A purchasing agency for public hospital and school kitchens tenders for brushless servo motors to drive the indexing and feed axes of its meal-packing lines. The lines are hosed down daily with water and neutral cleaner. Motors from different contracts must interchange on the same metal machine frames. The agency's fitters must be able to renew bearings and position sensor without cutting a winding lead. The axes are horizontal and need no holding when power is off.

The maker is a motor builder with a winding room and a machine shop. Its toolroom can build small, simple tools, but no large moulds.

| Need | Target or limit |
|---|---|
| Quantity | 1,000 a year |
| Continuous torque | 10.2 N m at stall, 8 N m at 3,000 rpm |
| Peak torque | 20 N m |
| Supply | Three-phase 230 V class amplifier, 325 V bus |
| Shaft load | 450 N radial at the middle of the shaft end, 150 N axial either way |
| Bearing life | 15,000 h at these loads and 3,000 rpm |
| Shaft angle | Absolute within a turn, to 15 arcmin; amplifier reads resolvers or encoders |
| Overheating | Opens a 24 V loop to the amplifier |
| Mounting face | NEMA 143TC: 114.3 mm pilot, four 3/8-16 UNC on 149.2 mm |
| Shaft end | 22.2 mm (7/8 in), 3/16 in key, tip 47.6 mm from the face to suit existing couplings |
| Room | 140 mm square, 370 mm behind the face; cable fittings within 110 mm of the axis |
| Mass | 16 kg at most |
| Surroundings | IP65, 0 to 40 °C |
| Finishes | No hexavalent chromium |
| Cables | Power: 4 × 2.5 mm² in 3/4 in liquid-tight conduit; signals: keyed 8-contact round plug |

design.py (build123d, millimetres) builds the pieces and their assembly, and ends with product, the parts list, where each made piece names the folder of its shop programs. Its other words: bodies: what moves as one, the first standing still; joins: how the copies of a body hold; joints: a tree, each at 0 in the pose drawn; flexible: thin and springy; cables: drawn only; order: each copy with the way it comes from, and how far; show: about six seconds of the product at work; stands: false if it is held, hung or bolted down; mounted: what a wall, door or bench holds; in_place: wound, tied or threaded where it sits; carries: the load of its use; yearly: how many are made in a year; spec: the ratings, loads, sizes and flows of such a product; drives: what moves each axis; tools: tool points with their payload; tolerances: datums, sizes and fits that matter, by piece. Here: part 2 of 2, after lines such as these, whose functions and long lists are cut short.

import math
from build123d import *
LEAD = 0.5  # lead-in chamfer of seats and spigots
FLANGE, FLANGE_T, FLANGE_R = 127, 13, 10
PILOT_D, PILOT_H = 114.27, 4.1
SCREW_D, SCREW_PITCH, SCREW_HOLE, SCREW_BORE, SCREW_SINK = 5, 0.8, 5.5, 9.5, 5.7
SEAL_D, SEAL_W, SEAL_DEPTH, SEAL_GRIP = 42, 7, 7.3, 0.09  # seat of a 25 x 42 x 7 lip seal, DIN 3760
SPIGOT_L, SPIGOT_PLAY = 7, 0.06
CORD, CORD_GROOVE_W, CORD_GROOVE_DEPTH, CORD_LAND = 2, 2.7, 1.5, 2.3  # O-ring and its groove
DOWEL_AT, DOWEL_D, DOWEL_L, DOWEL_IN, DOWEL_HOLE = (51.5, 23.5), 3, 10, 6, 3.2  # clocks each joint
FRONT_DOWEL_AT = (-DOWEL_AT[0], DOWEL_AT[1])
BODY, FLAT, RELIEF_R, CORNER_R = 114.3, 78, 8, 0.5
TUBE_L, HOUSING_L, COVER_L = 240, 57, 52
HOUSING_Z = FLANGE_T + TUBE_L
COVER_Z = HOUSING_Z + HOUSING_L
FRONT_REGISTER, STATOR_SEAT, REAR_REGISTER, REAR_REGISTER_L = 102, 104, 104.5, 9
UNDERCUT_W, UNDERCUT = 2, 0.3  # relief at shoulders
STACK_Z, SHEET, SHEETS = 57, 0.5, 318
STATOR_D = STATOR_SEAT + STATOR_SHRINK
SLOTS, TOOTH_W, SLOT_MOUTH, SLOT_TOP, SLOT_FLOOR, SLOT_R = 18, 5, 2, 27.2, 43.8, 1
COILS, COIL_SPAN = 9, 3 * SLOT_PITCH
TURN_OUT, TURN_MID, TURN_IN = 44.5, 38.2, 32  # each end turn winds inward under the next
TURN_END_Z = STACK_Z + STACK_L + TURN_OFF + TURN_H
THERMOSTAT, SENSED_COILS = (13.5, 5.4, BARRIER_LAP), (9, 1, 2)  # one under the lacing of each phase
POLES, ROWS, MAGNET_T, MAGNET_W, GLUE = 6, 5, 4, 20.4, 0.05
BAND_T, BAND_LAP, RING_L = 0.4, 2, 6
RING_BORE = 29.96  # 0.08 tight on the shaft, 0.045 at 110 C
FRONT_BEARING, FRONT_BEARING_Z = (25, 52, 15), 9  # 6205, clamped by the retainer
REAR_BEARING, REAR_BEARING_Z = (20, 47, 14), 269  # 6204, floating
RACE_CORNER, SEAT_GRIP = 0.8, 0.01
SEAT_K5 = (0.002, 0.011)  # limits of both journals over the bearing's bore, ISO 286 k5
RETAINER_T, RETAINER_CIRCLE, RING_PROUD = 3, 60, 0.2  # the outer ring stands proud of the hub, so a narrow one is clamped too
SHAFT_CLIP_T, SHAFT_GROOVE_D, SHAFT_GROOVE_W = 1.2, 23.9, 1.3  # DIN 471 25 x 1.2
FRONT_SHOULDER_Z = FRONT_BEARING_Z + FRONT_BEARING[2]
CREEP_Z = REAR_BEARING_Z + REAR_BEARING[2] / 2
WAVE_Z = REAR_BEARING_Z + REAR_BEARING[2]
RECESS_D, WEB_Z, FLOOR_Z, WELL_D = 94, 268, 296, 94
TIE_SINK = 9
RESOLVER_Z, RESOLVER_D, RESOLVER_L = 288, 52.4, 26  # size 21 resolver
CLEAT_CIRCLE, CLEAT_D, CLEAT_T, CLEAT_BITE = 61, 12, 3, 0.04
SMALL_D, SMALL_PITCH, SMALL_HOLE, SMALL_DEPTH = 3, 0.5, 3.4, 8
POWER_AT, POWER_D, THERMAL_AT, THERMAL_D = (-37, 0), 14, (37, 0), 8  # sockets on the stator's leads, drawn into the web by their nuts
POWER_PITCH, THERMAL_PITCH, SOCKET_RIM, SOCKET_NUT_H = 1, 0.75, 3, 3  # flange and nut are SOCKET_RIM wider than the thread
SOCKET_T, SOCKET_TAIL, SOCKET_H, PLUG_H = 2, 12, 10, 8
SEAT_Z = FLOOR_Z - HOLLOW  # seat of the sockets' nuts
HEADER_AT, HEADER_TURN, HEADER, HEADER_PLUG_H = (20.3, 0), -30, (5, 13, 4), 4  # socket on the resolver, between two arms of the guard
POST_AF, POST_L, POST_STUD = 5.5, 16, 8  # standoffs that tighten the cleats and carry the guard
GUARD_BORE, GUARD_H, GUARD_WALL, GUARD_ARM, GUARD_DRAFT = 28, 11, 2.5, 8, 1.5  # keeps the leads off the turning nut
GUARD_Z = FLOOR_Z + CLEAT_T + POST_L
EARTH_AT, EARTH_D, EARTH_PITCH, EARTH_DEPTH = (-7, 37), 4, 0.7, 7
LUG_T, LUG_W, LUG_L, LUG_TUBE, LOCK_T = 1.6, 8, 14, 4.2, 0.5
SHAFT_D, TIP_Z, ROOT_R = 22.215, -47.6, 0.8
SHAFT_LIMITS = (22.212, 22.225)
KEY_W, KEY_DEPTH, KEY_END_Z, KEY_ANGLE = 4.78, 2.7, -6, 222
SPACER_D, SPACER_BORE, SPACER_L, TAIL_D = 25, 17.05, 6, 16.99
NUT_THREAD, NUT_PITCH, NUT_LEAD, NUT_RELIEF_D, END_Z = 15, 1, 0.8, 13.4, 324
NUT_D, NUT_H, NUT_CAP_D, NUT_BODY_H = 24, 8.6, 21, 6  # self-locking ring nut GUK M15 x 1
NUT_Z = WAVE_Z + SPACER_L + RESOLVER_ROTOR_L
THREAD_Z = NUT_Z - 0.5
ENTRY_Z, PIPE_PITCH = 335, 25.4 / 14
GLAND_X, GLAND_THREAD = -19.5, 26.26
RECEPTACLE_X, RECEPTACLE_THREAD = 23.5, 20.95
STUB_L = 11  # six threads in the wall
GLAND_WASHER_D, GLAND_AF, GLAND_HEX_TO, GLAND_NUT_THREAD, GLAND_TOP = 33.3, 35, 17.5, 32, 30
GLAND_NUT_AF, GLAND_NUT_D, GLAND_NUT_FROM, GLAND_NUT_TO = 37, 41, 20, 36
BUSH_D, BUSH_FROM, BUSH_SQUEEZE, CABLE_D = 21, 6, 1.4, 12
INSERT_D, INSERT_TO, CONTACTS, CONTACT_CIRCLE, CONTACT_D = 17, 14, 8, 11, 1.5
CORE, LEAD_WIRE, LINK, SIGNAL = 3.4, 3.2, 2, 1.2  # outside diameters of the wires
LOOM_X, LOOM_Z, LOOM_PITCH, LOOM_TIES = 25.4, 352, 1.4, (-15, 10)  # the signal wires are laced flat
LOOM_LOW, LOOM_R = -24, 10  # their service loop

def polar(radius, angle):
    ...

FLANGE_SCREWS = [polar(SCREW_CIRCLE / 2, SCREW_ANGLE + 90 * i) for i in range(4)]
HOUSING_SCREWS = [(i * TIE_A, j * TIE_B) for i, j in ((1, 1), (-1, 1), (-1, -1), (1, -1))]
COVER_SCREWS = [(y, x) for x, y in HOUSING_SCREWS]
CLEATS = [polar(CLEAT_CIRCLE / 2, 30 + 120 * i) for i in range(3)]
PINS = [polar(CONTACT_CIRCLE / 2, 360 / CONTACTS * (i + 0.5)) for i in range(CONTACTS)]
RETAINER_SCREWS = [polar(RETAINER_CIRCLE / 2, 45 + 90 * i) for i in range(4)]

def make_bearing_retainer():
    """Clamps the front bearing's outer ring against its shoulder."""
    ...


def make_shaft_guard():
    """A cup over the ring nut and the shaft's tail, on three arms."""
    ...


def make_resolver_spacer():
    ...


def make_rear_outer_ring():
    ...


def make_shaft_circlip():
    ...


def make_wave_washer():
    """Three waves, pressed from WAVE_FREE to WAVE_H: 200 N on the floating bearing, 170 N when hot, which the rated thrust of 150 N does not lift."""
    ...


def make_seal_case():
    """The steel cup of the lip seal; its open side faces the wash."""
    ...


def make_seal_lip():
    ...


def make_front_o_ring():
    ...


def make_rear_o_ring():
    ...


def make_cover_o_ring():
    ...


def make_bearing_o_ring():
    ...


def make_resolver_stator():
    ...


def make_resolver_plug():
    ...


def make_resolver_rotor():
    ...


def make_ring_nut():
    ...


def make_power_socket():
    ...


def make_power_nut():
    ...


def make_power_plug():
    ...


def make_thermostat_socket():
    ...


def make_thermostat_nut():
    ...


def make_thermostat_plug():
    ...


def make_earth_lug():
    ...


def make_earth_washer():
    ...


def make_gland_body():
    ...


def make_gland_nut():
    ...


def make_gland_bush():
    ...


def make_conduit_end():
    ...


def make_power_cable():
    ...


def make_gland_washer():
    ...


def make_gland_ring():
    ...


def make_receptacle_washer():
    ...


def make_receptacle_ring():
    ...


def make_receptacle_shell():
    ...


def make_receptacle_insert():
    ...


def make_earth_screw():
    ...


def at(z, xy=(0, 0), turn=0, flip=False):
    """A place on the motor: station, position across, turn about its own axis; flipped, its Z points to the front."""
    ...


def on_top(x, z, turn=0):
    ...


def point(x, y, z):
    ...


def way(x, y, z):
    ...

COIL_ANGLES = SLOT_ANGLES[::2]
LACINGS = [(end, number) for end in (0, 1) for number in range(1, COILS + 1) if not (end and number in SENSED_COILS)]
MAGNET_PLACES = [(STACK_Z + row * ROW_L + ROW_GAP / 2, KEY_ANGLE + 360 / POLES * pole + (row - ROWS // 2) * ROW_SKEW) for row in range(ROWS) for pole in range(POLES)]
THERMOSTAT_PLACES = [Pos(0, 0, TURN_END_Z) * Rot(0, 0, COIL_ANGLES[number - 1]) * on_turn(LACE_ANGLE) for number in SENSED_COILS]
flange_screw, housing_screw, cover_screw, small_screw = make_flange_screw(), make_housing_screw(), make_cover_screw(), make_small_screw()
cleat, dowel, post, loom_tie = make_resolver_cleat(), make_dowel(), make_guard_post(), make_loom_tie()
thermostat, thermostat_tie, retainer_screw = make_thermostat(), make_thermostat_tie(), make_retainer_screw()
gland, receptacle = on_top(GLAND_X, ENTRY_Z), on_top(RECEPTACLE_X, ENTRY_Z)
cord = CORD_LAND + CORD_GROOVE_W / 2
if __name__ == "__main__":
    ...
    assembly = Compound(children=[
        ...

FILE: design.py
        at(REAR_BEARING_Z) * make_rear_outer_ring(),  # Rear outer ring-1
        at(FRONT_BEARING_Z - SHAFT_CLIP_T) * make_shaft_circlip(),  # Shaft circlip-1
        at(FRONT_SHOULDER_Z) * make_bearing_retainer(),  # Bearing retainer-1
        *[at(FRONT_SHOULDER_Z + RETAINER_T, xy) * retainer_screw for xy in RETAINER_SCREWS],  # Retainer screw
        at(WAVE_Z) * make_wave_washer(),  # Wave washer-1
        at(SEAL_DEPTH - SEAL_W - PILOT_H) * make_seal_case(),  # Seal case-1
        at(SEAL_DEPTH - SEAL_W - PILOT_H) * make_seal_lip(),  # Seal lip-1
        at(FLANGE_T + cord) * make_front_o_ring(),  # Front O-ring-1
        at(HOUSING_Z - cord) * make_rear_o_ring(),  # Rear O-ring-1
        at(COVER_Z + cord) * make_cover_o_ring(),  # Cover O-ring-1
        at(CREEP_Z) * make_bearing_o_ring(),  # Bearing O-ring-1
        at(WAVE_Z) * make_resolver_spacer(),  # Resolver spacer-1
        at(WAVE_Z + SPACER_L, turn=KEY_ANGLE) * make_resolver_rotor(),  # Resolver rotor-1
        at(NUT_Z) * make_ring_nut(),  # Ring nut-1
        at(RESOLVER_Z, turn=HEADER_TURN) * make_resolver_stator(),  # Resolver stator-1
        at(RESOLVER_Z + RESOLVER_L, turn=HEADER_TURN) * Pos(HEADER_AT) * make_resolver_plug(),  # Resolver plug-1
        *[at(FLOOR_Z, xy) * cleat for xy in CLEATS],  # Resolver cleat
        *[at(FLOOR_Z + CLEAT_T, xy) * post for xy in CLEATS],  # Guard post
        at(GUARD_Z) * make_shaft_guard(),  # Shaft guard-1
        *[at(GUARD_Z + GUARD_WALL, xy) * small_screw for xy in CLEATS],  # Small screw
        at(SEAT_Z, POWER_AT) * make_power_socket(),  # Power socket-1
        at(SEAT_Z, POWER_AT) * make_power_nut(),  # Power nut-1
        at(SEAT_Z, POWER_AT) * make_power_plug(),  # Power plug-1
        at(SEAT_Z, THERMAL_AT) * make_thermostat_socket(),  # Thermostat socket-1
        at(SEAT_Z, THERMAL_AT) * make_thermostat_nut(),  # Thermostat nut-1
        at(SEAT_Z, THERMAL_AT) * make_thermostat_plug(),  # Thermostat plug-1
        at(FLOOR_Z, EARTH_AT) * make_earth_lug(),  # Earth lug-1
        at(FLOOR_Z + LUG_T, EARTH_AT) * make_earth_washer(),  # Earth washer-1
        at(FLOOR_Z + LUG_T + LOCK_T, EARTH_AT) * make_earth_screw(),  # Earth screw-1
        *[at(LOOM_Z, (LOOM_X, y)) * loom_tie for y in LOOM_TIES],  # Loom tie
        *[at(SCREW_SINK, xy, flip=True) * flange_screw for xy in FLANGE_SCREWS],  # Flange screw
        *[at(COVER_Z - TIE_SINK, xy) * housing_screw for xy in HOUSING_SCREWS],  # Housing screw
        *[at(COVER_Z + COVER_L - SCREW_SINK, xy) * cover_screw for xy in COVER_SCREWS],  # Cover screw
        at(FLANGE_T + DOWEL_IN, FRONT_DOWEL_AT, flip=True) * dowel,  # Dowel-1
        *[at(z - DOWEL_IN, DOWEL_AT) * dowel for z in (HOUSING_Z, COVER_Z)],  # Dowel
        gland * make_gland_washer(),  # Gland washer-1
        gland * make_gland_ring(),  # Gland ring-1
        gland * make_gland_body(),  # Gland body-1
        gland * Pos(0, 0, BUSH_FROM) * make_gland_bush(),  # Gland bush-1
        gland * make_gland_nut(),  # Gland nut-1
        on_top(GLAND_X, ENTRY_Z, 20) * make_conduit_end(),  # Conduit end-1
        gland * make_power_cable(),  # Power cable-1
        receptacle * make_receptacle_washer(),  # Receptacle washer-1
        receptacle * make_receptacle_ring(),  # Receptacle ring-1
        receptacle * make_receptacle_shell(),  # Receptacle shell-1
        receptacle * make_receptacle_insert(),  # Receptacle insert-1
    ])


def copies(name, count):
    return [f"{name}-{i + 1}" for i in range(count)]


def thread(male, d, pitch, start, end):
    return {"male": male, "d": d, "pitch": round(pitch, 4), "from": list(start), "to": list(end)}


def fit(d, z, size):
    """The limits of the round face that has this diameter at that height: an ISO 286 class, or its smallest and largest size."""
    return {"at": [0, round(d / 2, 4), round(z, 2)], "size": size if isinstance(size, str) else [round(limit - d, 3) for limit in size]}


def journal(bearing, z):
    bore, _, width = bearing
    return fit(bore + SEAT_GRIP, z + width / 2, [bore + over for over in SEAT_K5])


def spigot_fits(register, face, way):
    """Both lands of a spigot, before and behind its O-ring."""
    return [fit(register - SPIGOT_PLAY, face + way * z, "js7") for z in (CORD_LAND / 2, SPIGOT_L - 2 * LEAD)]


def put(names, side, travel):
    return {"put": names if isinstance(names, list) else [names], "from": side, "travel": travel}


def wire(d, colour, *stops):
    """A lead through stops of (x, y, z) and direction, as on the motor."""
    return {"d": d, "finish": f"{colour} rubber", "through": [["frame", point(*p), way(*v)] for p, v in stops]}


FRONT, REAR, ABOVE = [0, -1, 0], [0, 1, 0], [0, 0, 1]
AFT, FORE, UP, DOWN, LEFT, RIGHT = (0, 0, 1), (0, 0, -1), (0, 1, 0), (0, -1, 0), (-1, 0, 0), (1, 0, 0)
LAMINATIONS, MAGNETS = copies("Lamination", SHEETS), copies("Magnet", POLES * ROWS)
ENTRY_Y = BODY / 2 - STUB_L  # inner end of gland and receptacle
PLUG_Z, SOCKET_Z = SEAT_Z + SOCKET_H + PLUG_H, SEAT_Z - SOCKET_TAIL
BEARING_6205 = "deep groove ball bearing 6205-2RS C3, 25 x 52 x 15"
BEARING_6204 = "deep groove ball bearing 6204-2RS C3, 20 x 47 x 14"
LACING = "polyester lacing tape 2 x 0.4"
LIP_SEAL = "rotary shaft seal 25 x 42 x 7, steel case, FKM lip"
GLAND = "liquid-tight conduit gland 3/4-14 NPSM with cable seal, IP67"
GLAND_SEAL = "bonded seal for 3/4 in pipe thread, 33.3 x 3.3, steel ring with nitrile lip"
RECEPTACLE = "circular receptacle 1/2-14 NPSM, 8 pins, keyed, 250 V 5 A, IP67"
RECEPTACLE_SEAL = "bonded seal for 1/2 in pipe thread, 27.5 x 3.3, steel ring with nitrile lip"


def coil_end(number, finish):
    """The start or the finish of a coil, on its knee at the rear."""
    radius, angle = (TURN_IN - 1, COIL_SPAN + 3) if finish else (TURN_OUT, -5)
    return Vector(*polar(radius, COIL_ANGLES[number - 1] + angle), TURN_END_Z)


def thermostat_end(number, side):
    """Where one of its two leads leaves a thermostat."""
    return (THERMOSTAT_PLACES[number - 1] * Pos(side, THERMOSTAT[0] / 2 - 1, THERMOSTAT[2])).position


def link(a, b, rise=9, d=LINK, colour="white"):
    """A sleeved link that arches from one end in the winding to another."""
    run, top = (b - a).normalized(), Vector(0, 0, rise)
    return wire(d, colour, (a, AFT), (a + run * rise + top, run), (b - run * rise + top, run), (b, FORE))


def stator_lead(d, colour, a, pole, bend):
    """From the winding, along the end turns and into the web, to that pole of a socket."""
    b = Vector(*pole, a.Z)
    run = (b - a).normalized()
    along = [(a + run * bend + Vector(0, 0, bend), run), (b - run * bend + Vector(0, 0, bend), run)] if (b - a).length > 2 * bend else []
    return wire(d, colour, (a, AFT), *along, ((b.X, b.Y, WEB_Z + (0 if along else 8)), AFT), ((b.X, b.Y, SOCKET_Z), AFT))


def phase_lead(colour, number, pole):
    x, y = polar(3, pole)
    return stator_lead(LEAD_WIRE, colour, coil_end(number, False), (POWER_AT[0] + x, POWER_AT[1] + y), 12)


def laid_together(d, colours, *stops):
    """Cores side by side round one path."""
    cores, across = [[] for _ in colours], Vector(1, 0, 0)
    for i, (p, v) in enumerate(stops):
        v, last = Vector(v).normalized(), Vector(stops[max(i - 1, 0)][1]).normalized()
        if last.cross(v).length > 1e-6:
            across = across.rotate(Axis((0, 0, 0), last.cross(v)), last.get_angle(v))
        for k, core in enumerate(cores):
            core.append((Vector(p) + across.rotate(Axis((0, 0, 0), v), 360 * k / len(cores)) * 0.6 * d, v))
    return [wire(d, colour, *core) for colour, core in zip(colours, cores)]


def signal_wire(colour, lane, end):
    """From its pin of the receptacle, round a service loop, to its pole of a plug."""
    pin_x, pin_z = sorted(PINS, reverse=True)[lane]
    x, z = LOOM_X + LOOM_PITCH * (lane - (CONTACTS - 1) / 2), LOOM_Z
    return wire(SIGNAL, colour, ((RECEPTACLE_X - pin_x, ENTRY_Y, ENTRY_Z + pin_z), DOWN), ((x, 14, z), DOWN), ((x, LOOM_LOW, z), DOWN),
                ((x, LOOM_LOW - LOOM_R, z - LOOM_R), FORE), ((x, LOOM_LOW, z - 2 * LOOM_R), UP), (end, FORE))


def resolver_pole(i):
    return Vector(HEADER_AT[0], 2 * i - 5, RESOLVER_Z + RESOLVER_L + HEADER[2] + HEADER_PLUG_H).rotate(Axis.Z, HEADER_TURN)


CABLES = [
    # Phases U, V and W from the gland to the power plug, with a service loop that lets the cover come off
    *laid_together(CORE, ("brown", "black", "grey"), ((GLAND_X - 1, ENTRY_Y, ENTRY_Z + 1), DOWN), ((-7, 0, ENTRY_Z + 10), DOWN), ((-7, -17, ENTRY_Z + 9), DOWN),
                   ((-22, -32, ENTRY_Z + 5), LEFT), ((-37, -17, ENTRY_Z + 2), UP), ((*POWER_AT, PLUG_Z + 6), FORE), ((*POWER_AT, PLUG_Z), FORE)),
    # Earth, from the gland to the rear housing
    wire(CORE, "green", ((GLAND_X + 2, ENTRY_Y, ENTRY_Z - 3), DOWN), ((-14, 22, ENTRY_Z - 2), DOWN), ((2, 5, ENTRY_Z - 1), RIGHT), ((18, 19, ENTRY_Z - 4), UP),
         ((21, 34, FLOOR_Z + 19), FORE), ((EARTH_AT[0] + LUG_L, EARTH_AT[1], FLOOR_Z + LUG_TUBE / 2), LEFT)),
    # Winding: U is coils 4, 7, 1 in series, V is 5, 8, 2 and W is 6, 9, 3; the star point joins 1, 2 and 3
    phase_lead("brown", 4, 30), phase_lead("black", 5, 150), phase_lead("grey", 6, 270),
    *[link(coil_end(a, True), coil_end(b, False)) for a, b in ((4, 7), (7, 1), (5, 8), (8, 2), (6, 9), (9, 3))],
    *[link(coil_end(a, True), coil_end(a + 1, True)) for a in (1, 2)],
    # The three thermostats in series, and to their socket
    *[link(thermostat_end(n, 1), thermostat_end(n + 1, -1), 4, SIGNAL, "blue") for n in (1, 2)],
    *[stator_lead(SIGNAL, "blue", thermostat_end(n, side), (THERMAL_AT[0], THERMAL_AT[1] + side), 12) for n, side in ((1, -1), (3, 1))],
    # Receptacle to the resolver plug (R1, R2, S1, S3, S2, S4) and to the thermostat plug
    *[signal_wire(colour, i, resolver_pole(i)) for i, colour in enumerate(("white", "orange", "red", "black", "yellow", "blue"))],
    *[signal_wire("blue", lane, (THERMAL_AT[0] + side, THERMAL_AT[1], PLUG_Z)) for lane, side in ((6, -1), (7, 1))],
]

product = {
    "name": "Brushless servo motor, NEMA 143TC, washdown",
    "yearly": 1000,
    "pieces": {
        "Front flange": {"folder": "front_flange", "material": "aluminium 6061-T6", "finish": "#c6c5a6 trivalent chromate"},
        "Housing tube": {"folder": "housing_tube", "material": "aluminium 6063-T6", "finish": "black paint"},
        "Rear housing": {"folder": "rear_housing", "material": "aluminium 6063-T6", "finish": "black paint"},
        "Rear cover": {"folder": "rear_cover", "material": "aluminium 6063-T6", "finish": "black paint"},
        "Bearing retainer": {"folder": "bearing_retainer", "material": "mild steel S235", "finish": "zinc steel"},
        "Shaft guard": {"folder": "shaft_guard", "material": "PA6-GF30 V0", "finish": "black plastic"},
        "Rating plate": {"folder": "rating_plate", "material": "aluminium 5052-H32", "finish": "aluminium"},
        "Lamination": {"folder": "lamination", "material": "electrical steel M400-50A", "finish": "grey varnish"},
        "Slot liner": {"folder": "slot_liner", "material": "PET", "finish": "white plastic", "flexible": True},  # thin film, pinched to enter; it springs out against the slot
        "Slot wedge": {"folder": "slot_wedge", "material": "PET", "finish": "white plastic"},
        "Phase barrier": {"folder": "phase_barrier", "material": "PET", "finish": "white plastic"},
        "Shaft": {"folder": "shaft", "material": "stainless steel 420", "finish": "stainless steel",
                  "threads": [thread(True, NUT_THREAD, NUT_PITCH, (0, 0, THREAD_Z), (0, 0, END_Z))]},
        "Rotor core": {"folder": "rotor_core", "material": "structural steel S355", "finish": "phosphated steel"},
        "Balance ring": {"folder": "balance_ring", "material": "aluminium 6061-T6", "finish": "aluminium"},
        "Resolver spacer": {"folder": "resolver_spacer", "material": "stainless steel 303", "finish": "stainless steel"},
        "Resolver cleat": {"folder": "resolver_cleat", "material": "stainless steel 303", "finish": "stainless steel"},
        "Coil": {"bought": "enamelled copper winding wire, class H, 3 x 1.0 mm, 20 turns wound into the motor's slots", "material": "copper", "finish": "copper", "grams": 207},
        "Lacing": {"bought": LACING, "material": "fabric", "finish": "#e6d9a8 plastic", "grams": 0.06},
        "Thermostat tie": {"bought": LACING, "material": "fabric", "finish": "#e6d9a8 plastic", "grams": 0.06},
        "Loom tie": {"bought": LACING, "material": "fabric", "finish": "#e6d9a8 plastic", "grams": 0.03},
        "Thermostat": {"bought": "winding thermostat 130 C, opens when hot, 250 V 2 A, insulated, 13.5 x 5.4 x 2.5", "material": "steel", "finish": "blue plastic", "grams": 0.7},
        "Magnet": {"bought": "neodymium arc magnet N38SH, R25 x R21 x 20.4 x 31.6, epoxy coated, unmagnetised", "material": "neodymium", "finish": "dark grey paint", "grams": 20},
        "Rotor band": {"bought": "aramid banding tape in epoxy, wound 0.4 thick", "material": "fabric", "finish": "#c9b458 plastic", "grams": 14},
        "Front inner ring": {"bought": BEARING_6205, "material": "bearing steel 100Cr6", "finish": "steel", "grams": 36},
        "Front outer ring": {"bought": BEARING_6205, "material": "bearing steel 100Cr6", "finish": "steel", "grams": 92},
        "Rear inner ring": {"bought": BEARING_6204, "material": "bearing steel 100Cr6", "finish": "steel", "grams": 28},
        "Rear outer ring": {"bought": BEARING_6204, "material": "bearing steel 100Cr6", "finish": "steel", "grams": 78},
        "Shaft circlip": {"bought": "shaft circlip DIN 471 25 x 1.2, groove 23.9 x 1.3", "material": "spring steel", "finish": "blackened spring steel", "grams": 1.8, "flexible": True},
        "Wave washer": {"bought": "wave spring washer for bearing 6204, 46.6 x 39.2 x 0.8, 200 N", "material": "spring steel", "finish": "bright steel", "grams": 3.1, "flexible": True},
        "Seal case": {"bought": LIP_SEAL, "material": "steel", "finish": "#1f4a38 paint", "inside": "#26221f paint", "grams": 11},
        "Seal lip": {"bought": LIP_SEAL, "material": "rubber FKM", "finish": "#5a3428 plastic", "grams": 2},
        "Front O-ring": {"bought": "ORING 99x2"},
        "Rear O-ring": {"bought": "ORING 101.5x2"},
        "Cover O-ring": {"bought": "ORING 99x2"},
        "Bearing O-ring": {"bought": "ORING 46.5x1.5", "material": "rubber FKM"},
        "Resolver stator": {"bought": "frameless resolver size 21, stator, 2 poles, 7 V 5 kHz, ratio 0.5, 7 arcmin", "material": "steel", "finish": "stainless steel", "grams": 160},
        "Resolver rotor": {"bought": "frameless resolver size 21, rotor, bore 17 with key nose", "material": "steel", "finish": "copper", "grams": 70},
        "Ring nut": {"bought": "self-locking ring nut GUK M15x1 with nylon ring, 4 slots, 24 x 8.6", "material": "steel", "finish": "zinc steel", "grams": 15,
                     "threads": [thread(False, NUT_THREAD, NUT_PITCH, (0, 0, 0), (0, 0, NUT_H))]},
        "Resolver plug": {"bought": "latching keyed plug, 6 poles, 2 mm pitch, 100 V 2 A", "material": "PA6", "finish": "white plastic", "grams": 0.6},
        "Power socket": {"bought": "round rear-mounting socket M14x1, 3 poles, keyed, 600 V 25 A", "material": "PA6-GF30 V0", "finish": "black plastic", "grams": 6,
                         "threads": [thread(True, POWER_D, POWER_PITCH, (0, 0, -SOCKET_T), (0, 0, SOCKET_H))]},
        "Power nut": {"bought": "slotted ring nut M14x1, 17 x 3", "material": "brass", "finish": "nickel", "grams": 1.8,
                      "threads": [thread(False, POWER_D, POWER_PITCH, (0, 0, 0), (0, 0, SOCKET_NUT_H))]},
        "Power plug": {"bought": "round plug, 3 poles, keyed, latching, 600 V 25 A", "material": "PA6-GF30 V0", "finish": "orange plastic", "grams": 5},
        "Thermostat socket": {"bought": "round rear-mounting socket M8x0.75, 2 poles, keyed, 250 V 3 A", "material": "PA6-GF30 V0", "finish": "black plastic", "grams": 2,
                              "threads": [thread(True, THERMAL_D, THERMAL_PITCH, (0, 0, -SOCKET_T), (0, 0, SOCKET_H))]},
        "Thermostat nut": {"bought": "slotted ring nut M8x0.75, 11 x 3", "material": "brass", "finish": "nickel", "grams": 1.1,
                           "threads": [thread(False, THERMAL_D, THERMAL_PITCH, (0, 0, 0), (0, 0, SOCKET_NUT_H))]},
        "Thermostat plug": {"bought": "round plug, 2 poles, keyed, latching, 250 V 3 A", "material": "PA6-GF30 V0", "finish": "blue plastic", "grams": 1.5},
        "Earth lug": {"bought": "bare ring terminal 2.5 mm2, M4", "material": "copper, tinned", "finish": "tin", "grams": 1.2},
        "Earth washer": {"bought": "toothed lock washer DIN 6797 A 4.3, captive on its screw", "material": "spring steel", "finish": "zinc steel", "grams": 0.1},
        # Gland and receptacle are drawn down on their steel rings at 20 and 12 N m, with locking thread sealant
        "Gland washer": {"bought": GLAND_SEAL, "material": "rubber NBR", "finish": "black rubber", "grams": 0.5},
        "Gland ring": {"bought": GLAND_SEAL, "material": "stainless steel 304", "finish": "blackened steel", "grams": 4.7},
        "Gland body": {"bought": GLAND, "material": "brass", "finish": "nickel", "grams": 95,
                       "threads": [thread(True, GLAND_THREAD, PIPE_PITCH, (0, 0, 0), (0, 0, -STUB_L)), thread(True, GLAND_NUT_THREAD, 1.5, (0, 0, GLAND_HEX_TO), (0, 0, GLAND_TOP))]},
        "Gland bush": {"bought": GLAND, "material": "rubber NBR", "finish": "black rubber", "grams": 4},
        "Gland nut": {"bought": GLAND, "material": "brass", "finish": "nickel", "grams": 52,
                      "threads": [thread(False, GLAND_NUT_THREAD, 1.5, (0, 0, GLAND_NUT_FROM), (0, 0, GLAND_TOP + 1.5))]},
        "Conduit end": {"bought": "liquid-tight flexible conduit 3/4 in, 105 C, cut end", "material": "PVC", "finish": "black plastic", "grams": 8},
        "Power cable": {"bought": "motor cable 4G2.5, 600 V 25 A, 125 C, cut end", "material": "TPE", "finish": "black plastic", "grams": 10},
        "Receptacle washer": {"bought": RECEPTACLE_SEAL, "material": "rubber NBR", "finish": "black rubber", "grams": 0.4},
        "Receptacle ring": {"bought": RECEPTACLE_SEAL, "material": "stainless steel 304", "finish": "blackened steel", "grams": 3.4},
        "Receptacle shell": {"bought": RECEPTACLE, "material": "aluminium", "finish": "#4a4c44 paint", "grams": 18,
                             "threads": [thread(True, RECEPTACLE_THREAD, PIPE_PITCH, (0, 0, 0), (0, 0, -STUB_L))]},
        "Receptacle insert": {"bought": RECEPTACLE, "material": "PBT-GF30 V0", "finish": "black plastic", "grams": 11},
        # The M5 and M3 screws are set with medium-strength thread locker; the M5 at 5 N m, the M3 at 0.5 N m
        "Flange screw": {"bought": "ISO4762 M5x20", "material": "stainless steel 304", "finish": "stainless steel"},
        "Housing screw": {"bought": "ISO4762 M5x60", "material": "stainless steel 304", "finish": "stainless steel"},
        "Cover screw": {"bought": "ISO4762 M5x60", "material": "stainless steel 304", "finish": "stainless steel"},
        "Retainer screw": {"bought": "ISO10642 M3x10"},
        "Guard post": {"bought": "male-female hexagon standoff M3 x 16 + 8, 5.5 across flats, steel", "material": "steel", "finish": "zinc steel", "grams": 3.2,
                       "threads": [thread(True, SMALL_D, SMALL_PITCH, (0, 0, 0), (0, 0, -POST_STUD)), thread(False, SMALL_D, SMALL_PITCH, (0, 0, POST_L), (0, 0, POST_L - SMALL_DEPTH))]},
        "Small screw": {"bought": "ISO4762 M3x8"},
        "Earth screw": {"bought": "ISO4762 M4x8", "finish": "zinc steel"},
        "Dowel": {"bought": "ISO2338 3x10", "material": "stainless steel 304", "finish": "stainless steel"},
        "Hot-surface sign": {"bought": "hot-surface warning label, ISO 7010 W017, 35 mm triangle, laminated polyester, 150 C", "material": "PET", "finish": "#f2c200 plastic", "grams": 0.15},
    },
    "bodies": {
        "frame": ["Housing tube-1"],
        "rotor": ["Shaft-1", "Rotor core-1", *copies("Balance ring", 2), *MAGNETS, "Rotor band-1", "Front inner ring-1", "Rear inner ring-1",
                  "Shaft circlip-1", "Resolver spacer-1", "Resolver rotor-1", "Ring nut-1"],
    },
    "joins": [
        *[[a, b, "weld"] for a, b in zip(LAMINATIONS, LAMINATIONS[1:])],
        *[[name, "Housing tube-1", "press"] for name in LAMINATIONS[round(UNDERCUT_W / SHEET):]],
        # The impregnating varnish bonds the winding and its insulation wherever they touch; one bond is listed for each piece
        *[[name, LAMINATIONS[SHEETS // 2], "glue"] for name in copies("Slot liner", SLOTS)],
        *[[f"Slot wedge-{(2 * i + side) % SLOTS + 1}", f"Coil-{i + 1}", "glue"] for i in range(COILS) for side in (0, 3)],
        *[[f"Coil-{i + 1}", f"Slot liner-{2 * i + 1}", "glue"] for i in range(COILS)],
        *[[f"Phase barrier-{i + 1}", f"Coil-{i % COILS + 1}", "glue"] for i in range(2 * COILS)],
        *[[f"Lacing-{i + 1}", f"Coil-{number}", "tie"] for i, (_, number) in enumerate(LACINGS)],
        *[[f"{name}-{i + 1}", f"Coil-{number}", how] for i, number in enumerate(SENSED_COILS) for name, how in (("Thermostat", "glue"), ("Thermostat tie", "tie"))],
        *[[name, "Shaft-1", "press"] for name in ("Rotor core-1", "Balance ring-1", "Balance ring-2", "Front inner ring-1", "Rear inner ring-1")],
        *[[name, "Rotor core-1", "glue"] for name in MAGNETS],
        *[["Rotor band-1", name, "glue"] for name in (*MAGNETS, *copies("Balance ring", 2))],
        ["Seal case-1", "Front flange-1", "press"],
        ["Dowel-1", "Housing tube-1", "press"], ["Dowel-2", "Housing tube-1", "press"], ["Dowel-3", "Rear housing-1", "press"],
        ["Power plug-1", "Power socket-1", "press"], ["Thermostat plug-1", "Thermostat socket-1", "press"], ["Resolver plug-1", "Resolver stator-1", "press"],
        ["Conduit end-1", "Gland nut-1", "press"], ["Power cable-1", "Gland bush-1", "press"],
        ["Rating plate-1", "Rear housing-1", "glue"],
        ["Hot-surface sign-1", "Housing tube-1", "glue"],
    ],

    # Stack and balance rings are held by their shrink fits alone, hot too. The tube is gauged empty: the stack draws its registers
    # in by 0.025, and the spigots then centre the rotor. Pilot and shaft end keep the limits of the NEMA face.
    "tolerances": {
        "Housing tube": {"features": [fit(FRONT_REGISTER, SPIGOT_L, "JS7"), fit(STATOR_SEAT, TUBE_L / 2, "JS7"), fit(REAR_REGISTER, TUBE_L - SPIGOT_L, "JS7")]},
        "Lamination": {"features": [fit(STATOR_D, SHEET / 2, "js6")]},
        "Front flange": {"features": [fit(PILOT_D, -PILOT_H / 2, "js8"), *spigot_fits(FRONT_REGISTER, FLANGE_T, 1)]},
        "Rear housing": {"features": spigot_fits(REAR_REGISTER, 0, -1)},
        "Shaft": {"features": [fit(SHAFT_D, TIP_Z / 2, SHAFT_LIMITS), journal(FRONT_BEARING, FRONT_BEARING_Z), journal(REAR_BEARING, REAR_BEARING_Z)]},
        "Balance ring": {"features": [fit(RING_BORE, RING_L / 2, "JS7")]},
    },
    "joints": [{"name": "shaft", "type": "hinge", "on": "frame", "moves": "rotor", "at": point(0, 0, 0), "axis": REAR}],
    # Rated is the continuous torque at stall, as servo motors are sold. Iron loss takes it down to 8 N m at the full 3000 rpm, which is the 2500 W.
    "drives": [{"joint": "shaft", "by": ["Coil-1", "Magnet-15"], "rated": 10.2, "peak": 20, "speed": 18000, "brake": False}],
    # The payload is the 450 N that a pulley may put across the middle of the shaft end.
    "tools": [{"on": "Shaft-1", "at": point(0, 0, TIP_Z / 2), "payload_kg": 45}],
    # Power: three phases from the amplifier's 325 V bus, 230 V class, 10.9 A at stall and 21.4 A peak (0.94 N m per A), by the
    #   4G2.5 cable, gland, power plug and socket (25 A) to the star winding. Fuses and current limit are the amplifier's.
    # Earth: by the same cable to its own screw in the rear housing. Cover, tube, flange and stack are earthed through their
    #   joint faces, registers and threads, which meet metal to metal; these and the seat of the lug are masked from paint.
    # Resolver: 7 V, 5 kHz, 50 mA from the amplifier to R1, R2; sine S1, S3 and cosine S2, S4 back to its resolver input; receptacle pins 1 to 6.
    # Thermostats: one on each phase, in series, 25 K under the insulation's class, in the 24 V, 10 mA loop of the amplifier's motor
    #   temperature input, which stops the drive when one opens; pins 7 and 8. Short overloads are the amplifier's to limit.
    # Stop: the machine's stop button opens the amplifier's enable and contactor, in the cabinet. There is no brake and no fan.
    "cables": CABLES,
    "order": [
        {"group": "stator", "steps": [
            {"put": LAMINATIONS[:1]},
            *[put(name, REAR, 5) for name in LAMINATIONS[1:]],
            put(copies("Slot liner", SLOTS), REAR, 167),
            # The inserter draws the coils into the slots together with their wedges.
            put(copies("Slot wedge", SLOTS), REAR, 167),
            *[{"put": [name], "in_place": "wound"} for name in copies("Coil", COILS)],
            put(copies("Phase barrier", 2 * COILS)[:COILS], FRONT, 20),
            put(copies("Phase barrier", 2 * COILS)[COILS:], REAR, 20),
            put(copies("Thermostat", len(SENSED_COILS)), REAR, 10),
            {"put": [*copies("Lacing", len(LACINGS)), *copies("Thermostat tie", len(SENSED_COILS))], "in_place": "tied"},
            # The leads are crimped into their sockets on the bench.
            put(["Power socket-1", "Thermostat socket-1"], REAR, 25),
        ]},
        {"group": "rear end", "steps": [
            {"put": ["Rear housing-1"]},
            put("Rear O-ring-1", FRONT, 10),
            put("Bearing O-ring-1", FRONT, 35),
            put("Cover O-ring-1", REAR, 10),
            put("Dowel-3", REAR, 12),
        ]},
        {"group": "rotor", "steps": [
            {"put": ["Shaft-1"]},
            *[put(name, REAR, 272) for name in ("Balance ring-1", "Rotor core-1")],
            *[put(name, way(*polar(1, a), 0), 15) for name, (_, a) in zip(MAGNETS, MAGNET_PLACES)],
            put("Balance ring-2", REAR, 115),
            {"put": ["Rotor band-1"], "in_place": "wound"},
            # The rotor is magnetised here, clocked by its keyway, and balanced.
            put(["Rear inner ring-1", "Rear outer ring-1"], REAR, 55),
        ]},
        {"group": "front end", "steps": [
            {"put": ["Front flange-1"]},
            put(["Front inner ring-1", "Front outer ring-1"], REAR, 25),
            put("Bearing retainer-1", REAR, 10),
            put(copies("Retainer screw", len(RETAINER_SCREWS)), REAR, 15),
            put("Front O-ring-1", REAR, 20),
            put("@rotor", REAR, 85),
            put("Shaft circlip-1", FRONT, 60),
        ]},
        {"group": "earth screw", "steps": [{"put": ["Earth screw-1"]}, put("Earth washer-1", FRONT, 10)]},
        {"group": "cover", "steps": [
            {"put": ["Rear cover-1"]},
            put(["Gland washer-1", "Gland ring-1"], ABOVE, 10),
            put(["Gland body-1", "Gland bush-1"], ABOVE, 20),
            put(["Receptacle washer-1", "Receptacle ring-1"], ABOVE, 10),
            put(["Receptacle shell-1", "Receptacle insert-1"], ABOVE, 20),
            put("Power cable-1", ABOVE, 45),
            put("Conduit end-1", ABOVE, 20),
            put("Gland nut-1", ABOVE, 25),
            {"put": copies("Loom tie", len(LOOM_TIES)), "in_place": "tied"},
        ]},
        {"put": ["Housing tube-1"]},
        # The stator drops into the hot tube down to its shoulder, with its leads toward the right side; a few degrees do not matter.
        put("@stator", REAR, 227),
        put("Dowel-1", FRONT, 10),
        put("Dowel-2", REAR, 10),
        # The sockets enter the web while the joint is still 30 mm open, and come out in the well, where their nuts go on.
        put("@rear end", REAR, 65),
        put(["Power nut-1", "Thermostat nut-1"], REAR, 25),
        put(copies("Housing screw", 4), REAR, 75),
        put("Wave washer-1", FRONT, 282),
        put("@front end", FRONT, 312),
        put(copies("Flange screw", 4), FRONT, 30),
        put(["Seal case-1", "Seal lip-1"], FRONT, 55),
        *[put(name, REAR, 40) for name in ("Resolver spacer-1", "Resolver rotor-1", "Ring nut-1", "Resolver stator-1")],
        put(copies("Resolver cleat", 3), REAR, 25),
        # Phasing: 5 A of direct current from U to V and W holds the rotor, and the resolver stator is turned to its null,
        # which the key and the bonding comb put within 10 degrees of this place. Then the posts are tightened on the cleats.
        put(copies("Guard post", 3), REAR, 35),
        put("Shaft guard-1", REAR, 15),
        put(copies("Small screw", 3), REAR, 20),
        # The cover lies open on the fixture, beside the housing, while its three plugs and the earth lug are fitted.
        put(["Power plug-1", "Thermostat plug-1", "Resolver plug-1", "Earth lug-1"], REAR, 35),
        put("@earth screw", REAR, 40),
        put("@cover", REAR, 25),
        put(copies("Cover screw", 4), REAR, 70),
        put(["Rating plate-1", "Hot-surface sign-1"], ABOVE, 5),
    ],
    "show": [
        *[{"move": {"shaft": angle}, "seconds": 0.7} for angle in (90, 180, 270)],
        {"move": {"shaft": 1080}, "seconds": 2.2, "steady": True},
        {"move": {"shaft": 0}, "seconds": 1.8},
    ],
    "carries": [{"on": ["Shaft-1"], "newtons": 450}],
    "stands": False,
    "mounted": ["Front flange-1"],
    "spec": {
        "size": [FLANGE, COVER_Z + COVER_L - TIP_Z, None],
        "grams": 15800,
        "volts": 230, "watts": 2500, "ip": 65,
        "mates": [["Front flange-1", "PCD 149.2"]],
        "loads": [{"joint": "shaft", "newton_metres": 20}, {"on": "Shaft-1", "newtons": 150, "way": REAR, "at": point(0, 0, TIP_Z)}],
    },
}
